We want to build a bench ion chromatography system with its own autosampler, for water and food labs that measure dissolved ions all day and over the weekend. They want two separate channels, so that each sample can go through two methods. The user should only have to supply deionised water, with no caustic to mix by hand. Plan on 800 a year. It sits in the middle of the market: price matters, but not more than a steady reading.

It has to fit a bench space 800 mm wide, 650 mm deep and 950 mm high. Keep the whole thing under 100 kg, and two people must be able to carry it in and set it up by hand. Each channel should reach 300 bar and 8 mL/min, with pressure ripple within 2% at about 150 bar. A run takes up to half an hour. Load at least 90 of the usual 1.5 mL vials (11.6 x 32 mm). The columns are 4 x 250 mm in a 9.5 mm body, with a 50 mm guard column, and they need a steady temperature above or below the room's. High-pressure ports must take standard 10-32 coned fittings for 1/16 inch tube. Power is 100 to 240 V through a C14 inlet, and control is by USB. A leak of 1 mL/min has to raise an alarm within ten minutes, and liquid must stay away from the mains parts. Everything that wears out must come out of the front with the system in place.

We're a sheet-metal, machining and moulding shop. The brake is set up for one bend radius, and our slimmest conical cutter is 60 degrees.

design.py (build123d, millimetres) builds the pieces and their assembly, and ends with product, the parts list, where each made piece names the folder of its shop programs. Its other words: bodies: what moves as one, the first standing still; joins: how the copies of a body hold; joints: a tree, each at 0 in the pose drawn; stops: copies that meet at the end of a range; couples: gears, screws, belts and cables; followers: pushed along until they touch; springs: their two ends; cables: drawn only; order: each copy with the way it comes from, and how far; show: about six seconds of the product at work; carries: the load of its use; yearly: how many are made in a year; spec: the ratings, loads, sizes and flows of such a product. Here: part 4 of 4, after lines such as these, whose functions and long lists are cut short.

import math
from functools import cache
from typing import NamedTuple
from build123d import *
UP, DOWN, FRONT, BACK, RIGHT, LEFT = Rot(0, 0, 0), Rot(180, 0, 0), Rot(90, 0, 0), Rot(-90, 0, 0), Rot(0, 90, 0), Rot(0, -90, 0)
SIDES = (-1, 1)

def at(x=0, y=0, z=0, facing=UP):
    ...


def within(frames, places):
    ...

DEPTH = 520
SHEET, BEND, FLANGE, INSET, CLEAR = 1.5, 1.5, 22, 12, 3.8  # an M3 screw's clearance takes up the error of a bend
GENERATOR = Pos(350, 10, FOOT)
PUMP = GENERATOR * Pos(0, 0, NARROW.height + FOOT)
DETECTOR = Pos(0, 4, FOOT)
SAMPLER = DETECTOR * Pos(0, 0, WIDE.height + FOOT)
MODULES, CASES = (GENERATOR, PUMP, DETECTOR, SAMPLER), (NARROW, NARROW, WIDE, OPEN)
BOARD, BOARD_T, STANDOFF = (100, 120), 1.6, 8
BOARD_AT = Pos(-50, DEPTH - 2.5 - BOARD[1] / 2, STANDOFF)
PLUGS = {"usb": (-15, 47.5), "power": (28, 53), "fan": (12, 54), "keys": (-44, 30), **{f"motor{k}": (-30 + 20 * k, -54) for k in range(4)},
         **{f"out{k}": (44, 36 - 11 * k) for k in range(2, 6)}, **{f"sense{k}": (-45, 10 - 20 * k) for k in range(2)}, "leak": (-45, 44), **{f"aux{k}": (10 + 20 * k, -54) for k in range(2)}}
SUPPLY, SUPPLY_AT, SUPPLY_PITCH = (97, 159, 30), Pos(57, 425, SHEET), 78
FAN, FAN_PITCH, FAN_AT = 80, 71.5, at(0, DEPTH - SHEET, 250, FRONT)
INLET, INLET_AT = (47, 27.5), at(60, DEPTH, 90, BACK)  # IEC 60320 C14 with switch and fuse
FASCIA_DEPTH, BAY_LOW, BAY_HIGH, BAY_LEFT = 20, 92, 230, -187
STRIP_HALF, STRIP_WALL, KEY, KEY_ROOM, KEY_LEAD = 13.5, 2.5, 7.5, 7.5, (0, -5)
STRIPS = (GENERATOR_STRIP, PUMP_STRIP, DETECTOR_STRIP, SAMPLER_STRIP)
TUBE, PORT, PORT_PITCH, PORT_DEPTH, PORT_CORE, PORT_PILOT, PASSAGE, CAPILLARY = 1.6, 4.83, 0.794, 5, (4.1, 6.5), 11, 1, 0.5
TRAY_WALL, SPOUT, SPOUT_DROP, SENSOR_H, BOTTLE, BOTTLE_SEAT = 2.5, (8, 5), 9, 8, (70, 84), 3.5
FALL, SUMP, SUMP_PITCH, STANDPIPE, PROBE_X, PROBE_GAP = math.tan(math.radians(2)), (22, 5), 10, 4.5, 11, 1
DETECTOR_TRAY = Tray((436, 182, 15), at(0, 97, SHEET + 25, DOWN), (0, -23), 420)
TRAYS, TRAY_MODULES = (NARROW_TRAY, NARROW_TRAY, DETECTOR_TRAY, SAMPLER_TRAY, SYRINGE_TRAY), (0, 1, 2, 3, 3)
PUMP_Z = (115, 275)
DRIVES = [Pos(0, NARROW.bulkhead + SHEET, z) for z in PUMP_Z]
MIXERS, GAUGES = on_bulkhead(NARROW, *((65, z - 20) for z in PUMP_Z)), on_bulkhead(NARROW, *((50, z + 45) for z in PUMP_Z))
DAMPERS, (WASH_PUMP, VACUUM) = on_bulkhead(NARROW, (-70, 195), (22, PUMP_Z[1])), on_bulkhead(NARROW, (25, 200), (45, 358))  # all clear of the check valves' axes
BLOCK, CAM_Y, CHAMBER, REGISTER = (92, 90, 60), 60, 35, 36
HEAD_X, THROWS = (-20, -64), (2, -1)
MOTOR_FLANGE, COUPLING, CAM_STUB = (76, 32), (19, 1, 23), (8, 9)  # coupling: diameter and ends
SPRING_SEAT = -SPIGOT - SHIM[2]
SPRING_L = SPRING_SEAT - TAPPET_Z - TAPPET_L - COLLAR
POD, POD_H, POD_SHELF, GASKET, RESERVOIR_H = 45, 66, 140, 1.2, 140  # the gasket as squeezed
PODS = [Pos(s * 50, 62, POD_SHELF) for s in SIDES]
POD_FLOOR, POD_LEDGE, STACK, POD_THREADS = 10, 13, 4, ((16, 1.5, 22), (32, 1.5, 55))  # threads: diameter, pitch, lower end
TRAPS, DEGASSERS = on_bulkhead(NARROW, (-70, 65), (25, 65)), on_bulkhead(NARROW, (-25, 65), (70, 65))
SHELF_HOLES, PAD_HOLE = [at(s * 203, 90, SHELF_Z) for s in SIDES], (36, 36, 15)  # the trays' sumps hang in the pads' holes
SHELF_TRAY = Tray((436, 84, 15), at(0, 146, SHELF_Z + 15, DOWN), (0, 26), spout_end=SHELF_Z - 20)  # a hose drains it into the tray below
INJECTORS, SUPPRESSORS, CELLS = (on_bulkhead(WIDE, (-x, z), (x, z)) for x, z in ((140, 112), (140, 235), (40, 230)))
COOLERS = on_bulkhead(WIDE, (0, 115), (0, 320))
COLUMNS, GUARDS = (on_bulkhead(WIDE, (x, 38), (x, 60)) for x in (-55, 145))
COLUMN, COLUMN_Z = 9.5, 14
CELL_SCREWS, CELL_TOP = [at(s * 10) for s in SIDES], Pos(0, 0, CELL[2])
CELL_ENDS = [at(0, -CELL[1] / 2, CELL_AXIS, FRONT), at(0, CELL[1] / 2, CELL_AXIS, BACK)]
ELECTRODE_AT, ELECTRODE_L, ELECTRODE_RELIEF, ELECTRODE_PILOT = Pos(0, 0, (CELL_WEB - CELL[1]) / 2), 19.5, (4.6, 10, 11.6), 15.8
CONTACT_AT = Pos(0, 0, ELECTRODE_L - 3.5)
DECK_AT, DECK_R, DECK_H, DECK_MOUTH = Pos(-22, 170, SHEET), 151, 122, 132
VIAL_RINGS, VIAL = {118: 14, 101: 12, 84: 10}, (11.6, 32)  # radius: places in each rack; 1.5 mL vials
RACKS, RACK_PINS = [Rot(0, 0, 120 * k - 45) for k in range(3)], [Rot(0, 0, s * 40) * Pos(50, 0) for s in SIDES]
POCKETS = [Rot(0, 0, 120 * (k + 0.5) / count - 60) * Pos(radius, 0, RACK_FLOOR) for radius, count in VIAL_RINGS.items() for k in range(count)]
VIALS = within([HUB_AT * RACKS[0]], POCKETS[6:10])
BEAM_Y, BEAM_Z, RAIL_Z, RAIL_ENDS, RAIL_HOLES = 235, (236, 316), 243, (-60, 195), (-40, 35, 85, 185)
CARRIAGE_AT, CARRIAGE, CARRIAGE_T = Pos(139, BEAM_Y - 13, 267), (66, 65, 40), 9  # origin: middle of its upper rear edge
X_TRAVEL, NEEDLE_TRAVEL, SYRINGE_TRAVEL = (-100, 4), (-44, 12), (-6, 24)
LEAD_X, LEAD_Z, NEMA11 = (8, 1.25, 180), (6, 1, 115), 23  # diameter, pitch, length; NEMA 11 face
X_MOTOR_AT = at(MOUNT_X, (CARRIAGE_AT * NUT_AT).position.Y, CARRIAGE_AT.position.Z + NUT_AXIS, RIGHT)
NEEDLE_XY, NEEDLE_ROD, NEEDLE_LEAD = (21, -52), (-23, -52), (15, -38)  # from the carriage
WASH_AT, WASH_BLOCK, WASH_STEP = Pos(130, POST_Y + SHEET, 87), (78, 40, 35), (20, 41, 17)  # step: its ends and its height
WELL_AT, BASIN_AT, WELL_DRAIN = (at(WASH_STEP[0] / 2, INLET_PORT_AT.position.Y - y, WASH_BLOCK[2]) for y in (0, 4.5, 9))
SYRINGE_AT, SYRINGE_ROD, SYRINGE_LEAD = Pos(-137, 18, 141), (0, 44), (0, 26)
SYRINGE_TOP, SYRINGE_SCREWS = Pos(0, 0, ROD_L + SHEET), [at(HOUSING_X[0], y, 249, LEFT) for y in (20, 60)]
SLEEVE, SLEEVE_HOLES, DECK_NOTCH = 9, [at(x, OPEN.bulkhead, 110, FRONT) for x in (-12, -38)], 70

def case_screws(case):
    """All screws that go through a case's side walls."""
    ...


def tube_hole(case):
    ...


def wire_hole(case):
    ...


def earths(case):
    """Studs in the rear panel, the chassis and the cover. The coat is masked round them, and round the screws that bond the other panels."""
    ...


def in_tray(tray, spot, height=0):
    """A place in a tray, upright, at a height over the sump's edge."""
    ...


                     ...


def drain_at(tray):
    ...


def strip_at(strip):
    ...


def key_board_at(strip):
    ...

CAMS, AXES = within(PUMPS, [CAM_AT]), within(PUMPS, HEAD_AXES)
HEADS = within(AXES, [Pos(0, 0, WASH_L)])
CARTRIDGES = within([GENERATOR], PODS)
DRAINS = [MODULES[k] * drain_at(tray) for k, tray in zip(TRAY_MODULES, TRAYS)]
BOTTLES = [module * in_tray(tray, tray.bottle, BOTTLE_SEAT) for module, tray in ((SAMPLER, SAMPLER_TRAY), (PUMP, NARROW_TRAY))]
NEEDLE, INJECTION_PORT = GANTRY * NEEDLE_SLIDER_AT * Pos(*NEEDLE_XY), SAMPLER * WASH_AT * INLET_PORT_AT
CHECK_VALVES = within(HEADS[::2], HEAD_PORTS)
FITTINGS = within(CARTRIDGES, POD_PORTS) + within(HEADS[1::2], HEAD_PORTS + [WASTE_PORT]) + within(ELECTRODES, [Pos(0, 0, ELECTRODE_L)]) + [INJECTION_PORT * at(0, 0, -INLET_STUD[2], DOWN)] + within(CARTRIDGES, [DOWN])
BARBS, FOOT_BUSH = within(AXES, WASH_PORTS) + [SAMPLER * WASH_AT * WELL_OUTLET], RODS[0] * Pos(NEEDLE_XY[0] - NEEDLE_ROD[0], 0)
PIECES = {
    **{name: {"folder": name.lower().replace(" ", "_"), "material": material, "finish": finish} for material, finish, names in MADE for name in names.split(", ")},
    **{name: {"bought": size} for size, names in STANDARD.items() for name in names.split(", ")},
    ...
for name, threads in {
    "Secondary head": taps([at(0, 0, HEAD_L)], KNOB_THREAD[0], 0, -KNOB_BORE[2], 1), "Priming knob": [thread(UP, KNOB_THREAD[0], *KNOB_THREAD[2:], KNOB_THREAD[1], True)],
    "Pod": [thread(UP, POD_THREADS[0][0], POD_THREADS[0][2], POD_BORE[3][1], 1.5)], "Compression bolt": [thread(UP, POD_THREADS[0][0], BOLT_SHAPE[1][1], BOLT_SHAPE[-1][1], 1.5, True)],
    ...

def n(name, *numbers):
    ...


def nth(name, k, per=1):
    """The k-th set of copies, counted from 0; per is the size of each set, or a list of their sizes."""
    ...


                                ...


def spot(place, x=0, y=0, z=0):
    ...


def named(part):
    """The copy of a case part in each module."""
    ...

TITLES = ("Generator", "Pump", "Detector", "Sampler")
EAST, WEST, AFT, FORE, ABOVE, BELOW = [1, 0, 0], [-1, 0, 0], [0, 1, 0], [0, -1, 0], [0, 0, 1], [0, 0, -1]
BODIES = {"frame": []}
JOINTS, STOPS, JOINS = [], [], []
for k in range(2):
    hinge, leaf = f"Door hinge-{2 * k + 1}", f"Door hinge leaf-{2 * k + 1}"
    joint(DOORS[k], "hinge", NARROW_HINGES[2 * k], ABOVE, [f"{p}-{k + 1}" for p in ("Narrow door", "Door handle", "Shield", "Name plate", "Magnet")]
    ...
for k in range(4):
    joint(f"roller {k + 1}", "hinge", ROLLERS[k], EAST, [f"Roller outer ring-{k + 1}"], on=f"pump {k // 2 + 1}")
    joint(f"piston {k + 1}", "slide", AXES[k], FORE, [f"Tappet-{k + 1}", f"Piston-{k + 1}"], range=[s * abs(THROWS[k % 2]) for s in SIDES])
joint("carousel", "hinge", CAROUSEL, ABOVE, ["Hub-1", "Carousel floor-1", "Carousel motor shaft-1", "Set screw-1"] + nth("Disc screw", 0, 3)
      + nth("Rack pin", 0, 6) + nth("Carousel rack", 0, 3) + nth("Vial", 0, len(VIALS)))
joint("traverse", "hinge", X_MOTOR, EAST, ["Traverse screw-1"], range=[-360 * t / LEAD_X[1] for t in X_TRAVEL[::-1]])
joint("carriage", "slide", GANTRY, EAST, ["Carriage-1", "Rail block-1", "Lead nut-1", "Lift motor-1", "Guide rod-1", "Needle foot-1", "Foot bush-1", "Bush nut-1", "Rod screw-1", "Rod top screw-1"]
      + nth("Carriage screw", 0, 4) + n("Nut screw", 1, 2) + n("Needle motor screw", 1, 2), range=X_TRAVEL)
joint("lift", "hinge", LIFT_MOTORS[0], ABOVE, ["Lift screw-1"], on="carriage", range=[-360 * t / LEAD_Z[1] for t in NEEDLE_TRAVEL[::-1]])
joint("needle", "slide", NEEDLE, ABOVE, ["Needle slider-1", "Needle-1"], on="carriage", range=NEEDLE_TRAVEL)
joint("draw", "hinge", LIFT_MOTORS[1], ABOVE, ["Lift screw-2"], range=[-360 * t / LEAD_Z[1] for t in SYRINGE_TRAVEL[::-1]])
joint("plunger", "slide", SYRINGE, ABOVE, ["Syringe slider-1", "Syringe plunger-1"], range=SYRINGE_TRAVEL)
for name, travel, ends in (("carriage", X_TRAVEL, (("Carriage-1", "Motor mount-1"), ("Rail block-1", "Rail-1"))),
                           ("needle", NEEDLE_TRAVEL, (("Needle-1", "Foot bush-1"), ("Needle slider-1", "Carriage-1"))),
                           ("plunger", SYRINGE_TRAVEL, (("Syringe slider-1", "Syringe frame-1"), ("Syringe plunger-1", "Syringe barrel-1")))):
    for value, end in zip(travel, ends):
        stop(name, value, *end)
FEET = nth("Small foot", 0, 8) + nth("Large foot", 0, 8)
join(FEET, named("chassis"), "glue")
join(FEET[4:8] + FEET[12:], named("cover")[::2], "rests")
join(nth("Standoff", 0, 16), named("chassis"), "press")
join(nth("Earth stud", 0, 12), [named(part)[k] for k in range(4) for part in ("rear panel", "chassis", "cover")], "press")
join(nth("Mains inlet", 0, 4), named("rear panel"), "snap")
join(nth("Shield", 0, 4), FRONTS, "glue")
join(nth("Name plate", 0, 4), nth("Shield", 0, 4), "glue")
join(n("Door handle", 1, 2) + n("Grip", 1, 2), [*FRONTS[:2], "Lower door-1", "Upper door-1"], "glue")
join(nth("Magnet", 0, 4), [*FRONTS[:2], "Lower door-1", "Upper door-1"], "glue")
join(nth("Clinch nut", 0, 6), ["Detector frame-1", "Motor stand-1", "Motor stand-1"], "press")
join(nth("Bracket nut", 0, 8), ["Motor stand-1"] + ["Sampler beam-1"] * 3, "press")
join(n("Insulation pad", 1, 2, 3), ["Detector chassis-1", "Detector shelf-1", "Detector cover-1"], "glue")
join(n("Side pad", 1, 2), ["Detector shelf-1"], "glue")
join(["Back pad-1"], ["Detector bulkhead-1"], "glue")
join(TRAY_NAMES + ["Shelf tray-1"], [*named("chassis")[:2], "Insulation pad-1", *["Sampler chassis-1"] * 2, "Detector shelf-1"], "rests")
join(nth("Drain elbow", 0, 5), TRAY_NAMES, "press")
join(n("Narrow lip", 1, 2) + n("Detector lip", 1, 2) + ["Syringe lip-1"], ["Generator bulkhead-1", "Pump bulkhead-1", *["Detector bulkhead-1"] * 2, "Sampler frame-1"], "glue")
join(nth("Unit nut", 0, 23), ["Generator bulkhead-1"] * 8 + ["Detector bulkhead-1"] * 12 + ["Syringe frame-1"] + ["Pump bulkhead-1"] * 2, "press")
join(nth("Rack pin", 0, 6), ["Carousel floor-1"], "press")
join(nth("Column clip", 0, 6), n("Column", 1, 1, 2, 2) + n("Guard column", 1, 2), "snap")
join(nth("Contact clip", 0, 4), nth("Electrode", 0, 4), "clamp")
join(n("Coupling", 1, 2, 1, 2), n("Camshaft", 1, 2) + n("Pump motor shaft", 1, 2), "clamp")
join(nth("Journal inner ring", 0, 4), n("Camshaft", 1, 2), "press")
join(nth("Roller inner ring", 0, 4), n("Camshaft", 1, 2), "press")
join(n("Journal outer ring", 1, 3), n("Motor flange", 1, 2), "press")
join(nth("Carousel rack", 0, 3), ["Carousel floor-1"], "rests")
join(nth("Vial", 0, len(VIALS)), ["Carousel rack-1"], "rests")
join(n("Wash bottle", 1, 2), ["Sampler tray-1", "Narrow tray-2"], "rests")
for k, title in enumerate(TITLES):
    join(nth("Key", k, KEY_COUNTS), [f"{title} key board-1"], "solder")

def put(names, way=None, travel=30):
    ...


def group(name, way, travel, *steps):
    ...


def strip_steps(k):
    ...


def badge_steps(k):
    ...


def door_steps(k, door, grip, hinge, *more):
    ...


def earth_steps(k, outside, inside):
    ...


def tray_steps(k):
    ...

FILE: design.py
def module_steps(k, inside, front, lid=(), last=()):
    screws, left = nth("Case screw", k, [len(case_screws(c)) for c in CASES]), sum(p.position.X < 0 for p in case_screws(CASES[k]))
    rear = group(f"rear {k + 1}", AFT, 60, put(named("rear panel")[k]), *earth_steps(3 * k, AFT, FORE),
                 put(nth("Mains inlet", k), AFT), put(nth("Fan", k), FORE), put(nth("Fan screw", k, 2), AFT))
    return group(TITLES[k].lower(), ABOVE, 60, put(named("chassis")[k]), put(nth("Standoff", k, 4), BELOW), *earth_steps(3 * k + 1, BELOW, ABOVE), put(FEET[4 * k:4 * k + 4], BELOW),
                 put(f"{TITLES[k]} control board-1", ABOVE), put(nth("Board screw", k, 4), ABOVE), put(nth("Power supply", k), ABOVE), put(nth("Supply screw", k, 2), BELOW), *rear, *inside,
                 *group(f"front {k + 1}", FORE, 130, put(named("frame")[k]), *front), *group(f"cover {k + 1}", ABOVE, 420, put(named("cover")[k]), *earth_steps(3 * k + 2, ABOVE, BELOW), *lid),
                 put(screws[:left], WEST), put(screws[left:], EAST), put(nth("Grommet", k, 2)[1], WEST if k < 2 else EAST, 10), *last)


def bulkhead_steps(k, *steps):
    return group(f"bulkhead {k + 1}", ABOVE, 420, put(f"{TITLES[k]} bulkhead-1"), put(nth("Grommet", k, 2)[0], FORE, 10), *steps)


def narrow_steps(k, *inside):
    door = door_steps(k, f"Narrow door-{k + 1}", f"Door handle-{k + 1}", "Door hinge", *badge_steps(k))
    return module_steps(k, [*tray_steps(k), *[put("Wash bottle-2", ABOVE)] * k, *bulkhead_steps(k, put(nth("Narrow lip", k), FORE), *inside)], [*strip_steps(k), *door, put(nth("Door hinge screw", k, 4), AFT)])

def cartridge_steps(k):
    return [*group(f"cartridge {k + 1}", ABOVE, 40, put(nth("Pod", k)), put(nth("Cathode", k), ABOVE, 85), put(nth("Membrane stack", k), ABOVE, 60),
                   put(nth("Compression block", k), ABOVE, 60), put(nth("Compression bolt", k), ABOVE, 60), put(nth("Reservoir gasket", k), ABOVE), put(nth("Reservoir", k), ABOVE),
                   put(f"Fitting-{2 * k + 1}", WEST), put(f"Fitting-{2 * k + 2}", EAST), put(f"Fitting-{16 + k}", BELOW, 40)), put(nth("Pod screw", k, 2), BELOW)]


def bearing(name, number, way):
    return put(n(f"{name} inner ring", number) + n(f"{name} outer ring", number), way)


def pump_steps(k):
    a, b = 2 * k + 1, 2 * k + 2
    shaft = group(f"camshaft {k + 1}", WEST, 40, put(nth("Camshaft", k)), bearing("Roller", a, EAST), bearing("Roller", b, WEST), bearing("Journal", b, WEST))
    drive = group(f"drive {k + 1}", EAST, 100, put(nth("Motor flange", k)), bearing("Journal", a, WEST), *shaft, put(nth("Coupling", k), EAST, 40))
    housings = [step for j in (a, b) for step in group(f"housing {j}", FORE, 40, put(f"Wash housing-{j}"), put(f"Wash seal-{j}", AFT), put(f"Hose barb-{2 * j - 1}", BELOW), put(f"Hose barb-{2 * j}", ABOVE))]
    heads = [*group(f"primary {k + 1}", FORE, 40, put(nth("Primary head", k)), put(f"Piston seal-{a}", AFT), put(nth("Inlet check valve", k), BELOW), put(nth("Check valve", k), ABOVE)),
             *group(f"secondary {k + 1}", FORE, 40, put(nth("Secondary head", k)), put(f"Piston seal-{b}", AFT),
                    *[put(f"Fitting-{5 + 3 * k + j}", way) for j, way in enumerate((BELOW, ABOVE, [-1, 0, -1]))])]
    return [*group(f"block {k + 1}", AFT, 40, put(nth("Drive block", k)), *drive, put(nth("Pump motor", k) + nth("Pump motor shaft", k), EAST), put(nth("Pump motor screw", k, 4), EAST, 80)),
            put(nth("Block screw", k, 4), FORE), *[put(nth(part, k, 2), FORE, 60) for part in ("Tappet", "Piston", "Return spring", "Seal shim")], *housings, put(nth("Retainer screw", k, 4), FORE),
            *heads, put(nth("Head washer", k, 4), FORE), put(nth("Head screw", k, 4), FORE, 90), *group(f"knob {k + 1}", FORE, 40, put(nth("Priming knob", k)), put(nth("Knob seal", k), AFT, 10))]


def cell_steps(k):
    ends = [step for j, way in ((2 * k + 1, BELOW), (2 * k + 2, ABOVE)) for step in (put(f"Electrode-{j}", way), put(f"Fitting-{10 + j}", way))]
    return group(f"cell {k + 1}", FORE, 40, put(nth("Cell body", k)), *ends, put(nth("Contact clip", k, 2), EAST, 15), put(nth("Thermistor", k), FORE))


GANTRY_STEPS = group(
    "gantry", ABOVE, 260, put("Sampler beam-1"), put(nth("Bracket nut", 1, [2, 6]), AFT), put(["Rail-1", "Rail block-1"], FORE), put(nth("Rail screw", 0, len(RAIL_HOLES)), FORE), put("Motor mount-1", FORE), put(n("Bracket screw", 5, 6), FORE),
    put("Carriage-1", FORE), put(nth("Carriage screw", 0, 4), FORE), put("Lead nut-1", ABOVE), put(n("Nut screw", 1, 2), ABOVE), put(["Traverse motor-1", "Traverse screw-1"], WEST, 190), put(n("Motor screw", 1, 2), EAST),
    put(["Lift motor-1", "Lift screw-1"], ABOVE, 120), put(n("Needle motor screw", 1, 2), BELOW), put("Guide rod-1", BELOW), put("Rod top screw-1", ABOVE),
    *group("needle", BELOW, 120, put("Needle slider-1"), put("Needle-1", BELOW)),
    *group("foot", BELOW, 30, put("Needle foot-1"), put("Foot bush-1", ABOVE), put("Bush nut-1", BELOW)), put("Rod screw-1", BELOW))
SYRINGE_STEPS = group(
    "syringe", AFT, 90, put("Syringe frame-1"), put("Unit nut-21", EAST, 10), *group("syringe slider", EAST, 70, put("Syringe slider-1"), put("Guide rod-2", ABOVE, 130)), put("Rod screw-2", BELOW), put("Rod screw-3", ABOVE),
    put(["Lift motor-2", "Lift screw-2"], ABOVE, 120), put(n("Syringe motor screw", 1, 2), BELOW),
    *group("syringe valve", ABOVE, 110, put("Syringe valve-1"), put(["Syringe barrel-1", "Syringe plunger-1"], BELOW)), put(n("Motor screw", 3, 4), BELOW),
    put("Syringe bracket-1", FORE, 90), put(n("Bracket screw", 7, 8), WEST), put("Syringe housing-1", FORE, 90), put("Thumb screw-17", WEST))
CAROUSEL_STEPS = [
    *group("carousel drive", ABOVE, 40, put("Motor stand-1"), put(n("Clinch nut", 3, 4, 5, 6) + n("Bracket nut", 1, 2), ABOVE, 10),
           put(["Carousel motor-1", "Carousel motor shaft-1"], BELOW, 90), put(nth("Carousel motor screw", 0, 4), BELOW, 75),
           *group("carousel", ABOVE, 30, put("Carousel floor-1"), put(nth("Rack pin", 0, 6), BELOW), put("Hub-1", ABOVE), put(nth("Disc screw", 0, 3), BELOW)), put("Set screw-1", EAST)),
    put(n("Bracket screw", 1, 2), BELOW), put("Deck-1", ABOVE, 130), put(n("Deck screw", 1, 2, 3), ABOVE), put(nth("Carousel rack", 0, 3), ABOVE, 40), put(nth("Vial", 0, len(VIALS)), ABOVE)]
POST_STEPS = group("post", ABOVE, 290, put("Post-1"), put("Port block-1", AFT), put(n("Post screw", 1, 2), FORE), put("Injection port-1", ABOVE), put("Port nut-1", BELOW),
                   put("Needle seal-1", ABOVE), put("Needle guide-1", ABOVE), put("Fitting-15", BELOW), put("Hose barb-9", BELOW))
ORDER = [
    *narrow_steps(0, put(nth("Unit nut", 0, 8), AFT), put(n("Trap column", 1, 2) + n("Degasser", 1, 2), FORE), put(nth("Thumb screw", 0, 8), FORE),
                  *group("pod shelf", FORE, 40, put("Pod shelf-1"), *cartridge_steps(0), *cartridge_steps(1)), put(n("Shelf screw", 1, 2, 3), AFT)),
    *narrow_steps(1, put(n("Unit nut", 22, 23), AFT), put(n("Proportioning valve", 1, 2) + n("Pressure transducer", 1, 2) + n("Pulse damper", 1, 2) + ["Wash pump-1", "Vacuum degasser-1"], FORE),
                  put(nth("Unit screw", 0, 14), AFT), put(n("Thumb screw", 18, 19), FORE), *pump_steps(0), *pump_steps(1)),
    *module_steps(2, [put("Insulation pad-1", ABOVE), *tray_steps(2),
                      *bulkhead_steps(2, put(nth("Unit nut", 1, [8, 12]), AFT), put(n("Detector lip", 1, 2), FORE),
                                      put(n("Injection valve", 1, 2) + n("Suppressor", 1, 2) + n("Cooler", 1, 2) + nth("Column clip", 0, 6), FORE, 70), *cell_steps(0), *cell_steps(1),
                                      put(nth("Unit screw", 1, [14, 10]), AFT), put(nth("Thumb screw", 1, 8) + nth("Cell screw", 0, 4), FORE, 80),
                                      put(n("Column", 1, 2) + n("Guard column", 1, 2), FORE), put("Back pad-1", AFT, 60)),
                      *group("shelf", FORE, 200, put("Detector shelf-1"), put("Insulation pad-2", BELOW), put(n("Side pad", 1, 2), BELOW), put(n("Grommet", 9, 10), ABOVE, 10), put("Shelf tray-1", ABOVE, 40))],
                  [put(n("Clinch nut", 1, 2), AFT), put("Door bar-1", FORE), put(n("Bar screw", 1, 2), FORE),
                   *group("detector fascia", FORE, 40, put("Detector fascia-1"), *strip_steps(2), *badge_steps(2)), put(nth("Fascia screw", 0, 4), AFT),
                   *door_steps(2, "Lower door-1", "Grip-1", "Flap hinge"), *door_steps(3, "Upper door-1", "Grip-2", "Flap hinge"), put(nth("Flap hinge screw", 0, 8), AFT)],
                  [put("Insulation pad-3", BELOW)], [put(nth("Sill screw", 0, 4), BELOW)]),
    *module_steps(3, [*tray_steps(3), *tray_steps(4), *bulkhead_steps(3, put(n("Grommet", 11, 12), FORE, 10)), *CAROUSEL_STEPS, put("Cable tray-1", FORE), put(n("Bracket screw", 3, 4), FORE), *POST_STEPS, *GANTRY_STEPS],
                  [put("Syringe lip-1", AFT), *SYRINGE_STEPS, put(n("Bracket screw", 9, 10), FORE), *group("upper fascia", FORE, 40, put("Upper fascia-1"), *strip_steps(3), *badge_steps(3)),
                   put("Lower fascia-1", FORE), put(nth("Fascia screw", 1, [4, 8]), AFT)],
                  last=[{"put": ["Wash bottle-1"], "path": [[0, 0, BAY_LOW], [0, -120, 0]]}]),
]

CABLES = []
TAN, BLACK, HOSE = "#c9b694 plastic", "black rubber", "white plastic"


def cable(d, finish, places, body="frame"):
    points = [place.position for place in places]
    ways = [places[0].z_axis.direction, *((b - a).normalized() for a, b in zip(points, points[2:])), -places[-1].z_axis.direction]
    CABLES.append({"d": d, "finish": finish, "through": [[body if point is points[-1] else "frame", point, way] for point, way in zip(points, ways)]})


def by(*points): return [Pos(*point) for point in points]
def out(terminal, reach=12): return [terminal, terminal * Pos(0, 0, reach)]
def into(terminal, reach=12): return out(terminal, reach)[::-1]
def passing(hole, way=1, reach=15): return [hole * Pos(0, 0, way * z) for z in (-reach, 0, reach)]
def plug(name, pin=0): return out(BOARD_AT * Pos(*PLUGS[name], BOARD_T + 7) * Pos(pin, 0), 40)


def lead(k, name, *places, d=3, finish=BLACK, front=True, body="frame"):
    """A lead with all its cores, from a plug of the k-th module's board; to the front, it passes the bulkhead's grommet."""
    hole = wire_hole(CASES[k])
    cable(d, finish, within([MODULES[k]], [*plug(name), *[hole * Pos(0, -12, -110), *passing(hole)] * front, *places]), body)


def crossing(first, second):
    """Out of one module's side and into another's."""
    a, b = (MODULES[k] * tube_hole(CASES[k]) for k in (first, second))
    return [a * Pos(0, 0, -15), a, a * Pos(0, 0, 6), *[b * Pos(0, 0, 6)] * ((a.position - b.position).length > 30), b, b * Pos(0, 0, -15)]


def to_rear(k):
    """Out of a module's side and back between the stacks, to the user's bottle or drain."""
    *way, end = (Pos(0, back) * tube_hole(CASES[k]) * Pos(0, 0, z) for back, z in ((-8, -15), (0, 0), (20, 6), (DEPTH - CASES[k].tube_y, 6)))
    return within([MODULES[k]], [*way, Pos(end.position) * FRONT])


def traverse_to(x): return -360 * (x - NEEDLE.position.X) / LEAD_X[1]
def port_pair(place, x, y, z): return [place * Pos(s * x, s * y, z) for s in SIDES]


for k, (module, case, strip) in enumerate(zip(MODULES, CASES, STRIPS)):
    poles = [into(SUPPLY_AT * at(38 - 10 * j, SUPPLY[1] / 2 - 7, SUPPLY[2]), 20) for j in range(5)]  # L, N, earth, 0 V, 24 V
    live, neutral, earth = (out(INLET_AT * at(x, 0, -24, DOWN)) for x in (16, 0, -16))
    lug, floor, lid = (into(stud * Pos(0, -4, SHEET + 0.8), 20) for stud in earths(case))
    for finish, places in (("brown", live + poles[0]), ("blue", neutral + poles[1]), ("black", plug("power", 2) + poles[3]), ("red", plug("power", -2) + poles[4])):
        cable(2.4, finish + " plastic", within([module], places))
    for places in (earth, poles[2][::-1], floor[::-1] + by((-30, 440, 70)), lid[::-1] + by((-30, 440, 150))):
        cable(2.4, "green and yellow plastic", within([module], places + lug))
    for pin, finish in ((-1.25, "red plastic"), (1.25, "black plastic")):
        cable(1.4, finish, within([module], plug("fan", pin) + into(FAN_AT * at(pin - 30, -FAN / 2, 12, FRONT))))
    lead(k, "keys", *by((-60, case.bulkhead - 40, case.height - 18), (0, 25, strip.y - 12)), *into(strip_at(strip) * key_board_at(strip) * at(*KEY_LEAD, -6, DOWN), 18))

# Leak sensors and drains. The sampler's two sensors have open collectors and share one plug
SENSOR_WAYS = [*[by((-102, 104, 300), (-104, 104, 150), (-100, 80, 40), (-30, 72, 30))] * 2,
               [*by((100, 150, 372), (203, 92, 280)), *passing(SHELF_HOLES[1], -1), *by((200, 92, 50), (60, 110, 38))],
               by((40, 322, 325), (170, 315, 318), (196, 310, 270), (196, 300, 120), (192, 240, 55)),
               by((-150, 320, 322), (-205, 280, 328), (-207, 70, 322), (-207, 35, 280), (-207, 35, 70), (-180, 25, 42))]
for k, tray, drain, way in zip(TRAY_MODULES, TRAYS, DRAINS, SENSOR_WAYS):
    lead(k, "leak", *way, *into(sensor_at(tray) * Pos(PROBE_X, 0, 6)))
    cable(7, BLACK, [drain * at(0, y, -2, facing) for y, facing in ((16, BACK), (DEPTH - drain_at(tray).position.Y, FRONT))])
cable(11, HOSE, within([DETECTOR], out(drain_at(SHELF_TRAY) * DOWN, 30) + into(in_tray(DETECTOR_TRAY, DETECTOR_TRAY.sump, 6) * Pos(-30, 0), 30)))

# Generator, pump and detector: one channel each side
BESIDE_PODS = by((-102, 98, 320), (-105, 98, 240), (-105, 98, 160), (-105, 98, 132), (-95, 90, 112))
OVER_VACUUM = by((-50, 98, 370), (0, 98, 381), (85, 98, 381), (99, 98, 368), (99, 98, 330))

for j, s in enumerate(SIDES):
    lead(0, f"out{2 + j}", *by((s * 50, 95, 362)), *into(PODS[j] * Pos(5, 0, POD_H + GASKET + RESERVOIR_H)), d=1.6, finish="red plastic")
    lead(0, f"out{2 + j}", *BESIDE_PODS, *into(PODS[j] * at(0, 0, POD_FLOOR - 30, DOWN), 10), d=1.6, finish="black plastic")
    lead(0, f"out{4 + j}", *BESIDE_PODS, *into(TRAPS[j] * at(0, 25, 20, BACK)))
    lead(1, f"motor{j}", *into(DRIVES[j] * at(MOTOR_FLANGE[1] + 60, CAM_Y + 28.2, 0, BACK), 40), d=4.5, front=False)
    lead(1, f"aux{j}", *into(DRIVES[j] * at(MOTOR_FLANGE[1] + 70, CAM_Y + 28.2, 12, BACK), 40), front=False)
    lead(1, f"out{2 + j}", *OVER_VACUUM, Pos(95, 95, PUMP_Z[j] + 35), *into(MIXERS[j] * at(12, 20, 15, BACK)))
    lead(1, f"sense{j}", *OVER_VACUUM[:-1], Pos(96, 104, PUMP_Z[j] + 58), *into(GAUGES[j] * at(15, 0, 10, RIGHT)))
    shelf = SHELF_HOLES[j]
    lead(2, f"aux{j}", *into(COOLERS[j] * at(0, 0, -55, DOWN), 30), d=4.5, front=False)
    lead(2, f"out{4 + j}", *by((s * 100, 150, 372), (s * 203, 92, 280)), *passing(shelf, -1), *into(INJECTORS[j] * at(s * 22.5, 0, 40, (LEFT, RIGHT)[j])))
    lead(2, f"out{2 + j}", *by((s * 100, 150, 372)), *into(SUPPRESSORS[j] * at(0, 22.5, 30, BACK), 30))
    for end in (*within(CELL_ENDS, [ELECTRODE_AT * CONTACT_AT * at(9, 0, 0, RIGHT)]), CELL_TOP * Pos(0, 0, 5)):  # screened leads
        lead(2, f"sense{j}", CELLS[j] * Pos(28, 52, 60), *into(CELLS[j] * end, 14), d=1.6)

    inlet, outlet = (valve * Pos(0, 0, 20) for valve in nth_places(CHECK_VALVES, j, 2))
    low, high, waste, pod_in, pod_out, cell_in, cell_out = within(
        nth_places(FITTINGS[4:], j, 3) + nth_places(FITTINGS, j, 2) + nth_places(FITTINGS[10:], j, 2), [Pos(0, 0, 11)])
    gauge, valve = port_pair(PUMP * GAUGES[j], 5, 0, 38), port_pair(DETECTOR * INJECTORS[j], 8, 0, 100)
    (trap, trap_shell), (degasser, degasser_shell), (suppressor, suppressor_shell) = ((port_pair(place, x, y, z), port_pair(place, y / 2, x / 4, z)) for place, x, y, z in (
        (GENERATOR * TRAPS[j], 0, 20, 26), (GENERATOR * DEGASSERS[j], 0, 20, 22), (DETECTOR * SUPPRESSORS[j], 45, 0, 45)))
    guard, main = ([DETECTOR * place[j] * at(i * (length / 2 + 12), 0, COLUMN_Z, facing) for i, facing in zip(SIDES, (LEFT, RIGHT))] for place, length in ((GUARDS, 50), (COLUMNS, 250)))
    down_shelf = [[CARTRIDGES[j] * Pos(i * 42, y, z) for y, z in ((-25, 11), (-42, 2), (-40, -20))] for i in SIDES]
    pump_floor, damper, vacuum = within([PUMP], by((-20, 22, 66))), port_pair(PUMP * DAMPERS[j], 10, 0, 30), port_pair(PUMP * VACUUM * Pos(s * 22, 0), 8, 0, 30)
    mixer = PUMP * MIXERS[j]
    for places in (  # water is drawn through degasser and proportioning valve in 1/8 inch tube of 1.6 bore
            [vacuum[0], vacuum[0] * Pos(-5, -5, 30)] + within([PUMP], by((2, 25, 310), (0, 20, 150))) + pump_floor + to_rear(1),
            [mixer * at(0, -20, 15, FRONT), *within([mixer], by((18, -43, 27), (37, -23, 44))), PUMP * Pos(92, 45, 300), vacuum[1] * Pos(5, -16, 38), vacuum[1]],
            [mixer * Pos(0, 0, 38), *within([mixer], by((-20, 10, 65), (-55, 0, 65), (-65, -60, 55))), inlet]):
        cable(3.2, HOSE, places)
    for places in (
            # from the pump through damper, generator, valve, columns and suppressor to the cell
            out(outlet) + [HEADS[2 * j] * Pos(-22, y, z) for y, z in ((45, 62), (0, 74), (-42, 62))] + into(low), out(high) + [high * Pos(45, 0, 34)] + into(gauge[0]),
            out(gauge[1], 25) + into(damper[1], 50), out(damper[0], 60) + pump_floor + crossing(1, 0) + down_shelf[0][::-1] + into(pod_in, 6), out(pod_out, 6) + down_shelf[1] + into(trap[1]), out(trap[0]) + into(degasser[0]),
            out(degasser[1], 30) + crossing(0, 2) + into(valve[1], 25), out(valve[0]) + [DETECTOR * Pos(190, 80, 70)] + into(guard[1]), out(guard[0], 8) + into(main[1], 8),
            out(main[0], 8) + within([DETECTOR], [Pos(-190, 100, 70), *passing(shelf)]) + into(suppressor[1 - j]), out(suppressor[j]) + [DETECTOR * Pos(s * 60, 150, 189)] + into(cell_in, 4),
            # from the cell it rinses the shells of suppressor, trap and degasser, and takes their gas to waste; so does the priming line
            out(cell_out) + [DETECTOR * Pos(s * 72, 134, 262)] + into(suppressor_shell[1]),
            out(suppressor_shell[0]) + within([DETECTOR], passing(shelf, -1) + by((s * 190, 55, 100))) + crossing(2, 0) + into(trap_shell[0], 25),
            out(trap_shell[1]) + into(degasser_shell[0]), out(degasser_shell[1], 30) + to_rear(0), out(waste, 8) + [waste * Pos(0, 45, 12)] + to_rear(1)):
        cable(TUBE, TAN, places)

# Seal wash: from its bottle through the four housings to waste
lead(1, "out4", *OVER_VACUUM, Pos(99, 98, 215), *into(WASH_PUMP * at(20, 0, 15, RIGHT)))
lead(1, "out5", Pos(-50, 98, 360), *into(VACUUM * at(-45, 0, 15, LEFT)))
TIPS, ROTOR = within(BARBS, [Pos(0, 0, 10)]), port_pair(PUMP * WASH_PUMP, 8, 0, 42)
for places in (out(BOTTLES[1] * Pos(0, 0, BOTTLE[1])) + into(ROTOR[1], 25), out(ROTOR[0]) + [PUMP * Pos(2, 80, 168)] + into(TIPS[1]), out(TIPS[0]) + into(TIPS[2]),
               out(TIPS[3]) + within([PUMP], by((-97, 110, 172), (-97, 110, 218))) + into(TIPS[6]), out(TIPS[7]) + into(TIPS[5]),
               out(TIPS[4]) + within([PUMP], by((0, 70, 225), (5, 25, 150), (-20, 22, 66))) + to_rear(1)):
    cable(3.2, HOSE, places)

# Sampler: sleeved leads to the syringe drive, motor leads, and the needle's, wash and sample tubes
VALVE_AT = SYRINGE_AT * SYRINGE_TOP
LOOPS = [port_pair(DETECTOR * place, 0, 8, 100) for place in INJECTORS]  # the sample fills one valve's loop, then the other's
for j, (name, end) in enumerate((("motor0", at(SYRINGE_LEAD[0], SYRINGE_LEAD[1] + 14, 16, BACK)), ("out2", at(15, 0, 20, RIGHT)))):
    lead(3, name, *passing(SLEEVE_HOLES[j], 1, 8), *by((-20 - 10 * j, 296, 152), (-19 - 10 * j, 276, 179 - 9 * j), (-41, 196, 196 - 12 * j), (-69, 116, 184 - 12 * j), (-110 + 15 * j, 98, 200)),
         *into(VALVE_AT * end, 25), d=SLEEVE, finish="#8a8886 plastic", front=False)
for name, d, z in (("motor1", 4.5, 30), ("sense0", 3, 16)):
    lead(3, name, *by((-83, 321, 275), (-78, 326, 245), (-25, 327, 222), (32, 326, 168), (55, 328, 100)), *[DECK_AT * Pos(DECK_NOTCH, y, 6.5) for y in (155, 120)],
         *into(DECK_AT * at(0, 28.2, z, BACK), 30), d=d)
lead(3, "motor2", *by((-60, 270, 328), (-30, 225, 328)), *into(X_MOTOR_AT * at(-21, 0, -14, LEFT)), d=4.5)
lead(3, "motor3", *by((-20, 290, 330), (60, 240, 334), (100, 190, 330)), *into(CARRIAGE_AT * at(*NEEDLE_LEAD, 32), 20), body="carriage")
cable(TUBE, "white plastic", within([SAMPLER], out(VALVE_AT * Pos(-6, 0, 36)) + by((-110, 90, 325), (90, 80, 290), (119, 96, 240), (135, 115, 205), (160, 136, 191))) + [NEEDLE * at(0, -9, -12, FRONT)], "needle")
cable(TUBE, "#5f8f78 plastic", out(BOTTLES[0] * Pos(0, 0, BOTTLE[1]), 5) + within([SAMPLER], by((172, 90, 97), (168, 128, 140), (170, 136, 190), (200, 126, 203), (214, 116, 228), (195, 70, 300), (-110, 60, 330)) + into(VALVE_AT * Pos(6, 0, 36))))
cable(TUBE, "#6f86a8 plastic", out(FITTINGS[14] * Pos(0, 0, 11)) + within([SAMPLER], by((190, 195, 55), (198, 190, 140), (197, 160, 205), (205, 160, 205), (206, 190, 140), (205, 190, 55), (195, 130, 50)))
      + crossing(3, 2) + into(LOOPS[1][1], 25))
cable(TUBE, "#6f86a8 plastic", out(LOOPS[1][0], 25) + into(LOOPS[0][1], 25))
cable(TUBE, TAN, out(LOOPS[0][0], 25) + to_rear(2))
cable(3.2, HOSE, out(TIPS[-1], 8) + [SAMPLER * Pos(170, 125, 63)] + to_rear(3))
cable(2, BLACK, within([SAMPLER], [at(180, 136, 176, RIGHT), *by((194, 138, 176), (195, 144, 176)), at(180, 142, 176, RIGHT)]))

product = {
    "name": "Ion chromatography system",
    "yearly": 800,
    "pieces": PIECES,
    "bodies": BODIES,
    "joins": JOINS,
    "joints": JOINTS,
    "stops": STOPS,
    "couples": [{"follows": "carriage", "drive": "traverse", "ratio": -LEAD_X[1] / 360, "between": ["Lead nut-1", "Traverse screw-1"]},
                {"follows": "needle", "drive": "lift", "ratio": -LEAD_Z[1] / 360, "between": ["Needle slider-1", "Lift screw-1"]},
                {"follows": "plunger", "drive": "draw", "ratio": -LEAD_Z[1] / 360, "between": ["Syringe slider-1", "Lift screw-2"]}],
    "followers": [{"joint": f"piston {k}", "between": [f"Tappet-{k}", f"Roller outer ring-{k}"], "toward": -1} for k in range(1, 5)],
    "springs": [{"copy": f"Return spring-{k}", "from": ["frame", spot(axis, z=SPRING_SEAT)], "to": [f"piston {k}", spot(axis, z=SPRING_SEAT - SPRING_L)]} for k, axis in enumerate(AXES, 1)],
    "cables": CABLES,
    "order": ORDER,
    "carries": [{"on": [cover], "newtons": 300} for cover in named("cover")[::2]],
    # The pump motor gives 1 N m at its driver's 2.1 A
    "spec": {"size": [692, 574, 838], "grams": 80000, "volts": 230, "watts": 600,
             "mates": [["Motor stand-1", "NEMA 23"], ["Motor flange-1", "NEMA 23"]],
             "loads": [{"in": head, "bar": 340} for head in ("Primary head-1", "Secondary head-1", "Pod-1")] + [{"joint": "piston 1", "newtons": 330}, {"joint": "needle", "newtons": 15}],
             "work": [{"drive": "pump 1", "by": "motor", "out": "piston 1", "travel": 2 * THROWS[0], "newtons": 330, "rated": 1000},
                      {"drive": "traverse", "by": "motor", "out": "carriage", "travel": X_TRAVEL[1] - X_TRAVEL[0], "newtons": 10, "rated": 120},
                      {"drive": "lift", "by": "motor", "out": "needle", "travel": NEEDLE_TRAVEL[1] - NEEDLE_TRAVEL[0], "newtons": 15, "rated": 60},
                      {"drive": "draw", "by": "motor", "out": "plunger", "travel": SYRINGE_TRAVEL[1] - SYRINGE_TRAVEL[0], "newtons": 10, "rated": 60}],
             "flows": [{"of": "water", "bar": 340, "in": spot(CHECK_VALVES[0], z=18), "out": spot(CHECK_VALVES[1], z=18), "bore": 0.5},
                       {"of": "water", "bar": 340, "in": spot(FITTINGS[4], z=9), "out": spot(FITTINGS[6], z=9), "open": {"prime 1": 360}, "shut": {"prime 1": 0}, "bore": 0.5}]},
    "show": [{"light": True, "seconds": 0.3},
             {"move": {"traverse": traverse_to(DECK_AT.position.X + max(VIAL_RINGS)), "carousel": -(RACKS[0] * POCKETS[8]).orientation.Z}, "seconds": 1},
             {"move": {"lift": 360 * 42}, "seconds": 0.7}, {"move": {"draw": -360 * 20}, "seconds": 0.5}, {"move": {"lift": 0}, "seconds": 0.5},
             {"move": {"traverse": 0, "pump door": 100, "generator door": 100, "upper door": 80, "lower door": 80}, "seconds": 1.2},
             {"move": {"lift": 360 * 42, "pump 1": 360, "pump 2": 360}, "seconds": 0.8, "steady": True},
             {"move": {"draw": 0, "pump 1": 720, "pump 2": 720}, "seconds": 0.8, "steady": True},
             {"move": {"lift": 0}, "seconds": 0.4}, {"move": {"traverse": traverse_to((WASH_AT * WELL_AT).position.X)}, "seconds": 0.4}, {"move": {"lift": 360 * 42}, "seconds": 0.4}],
}
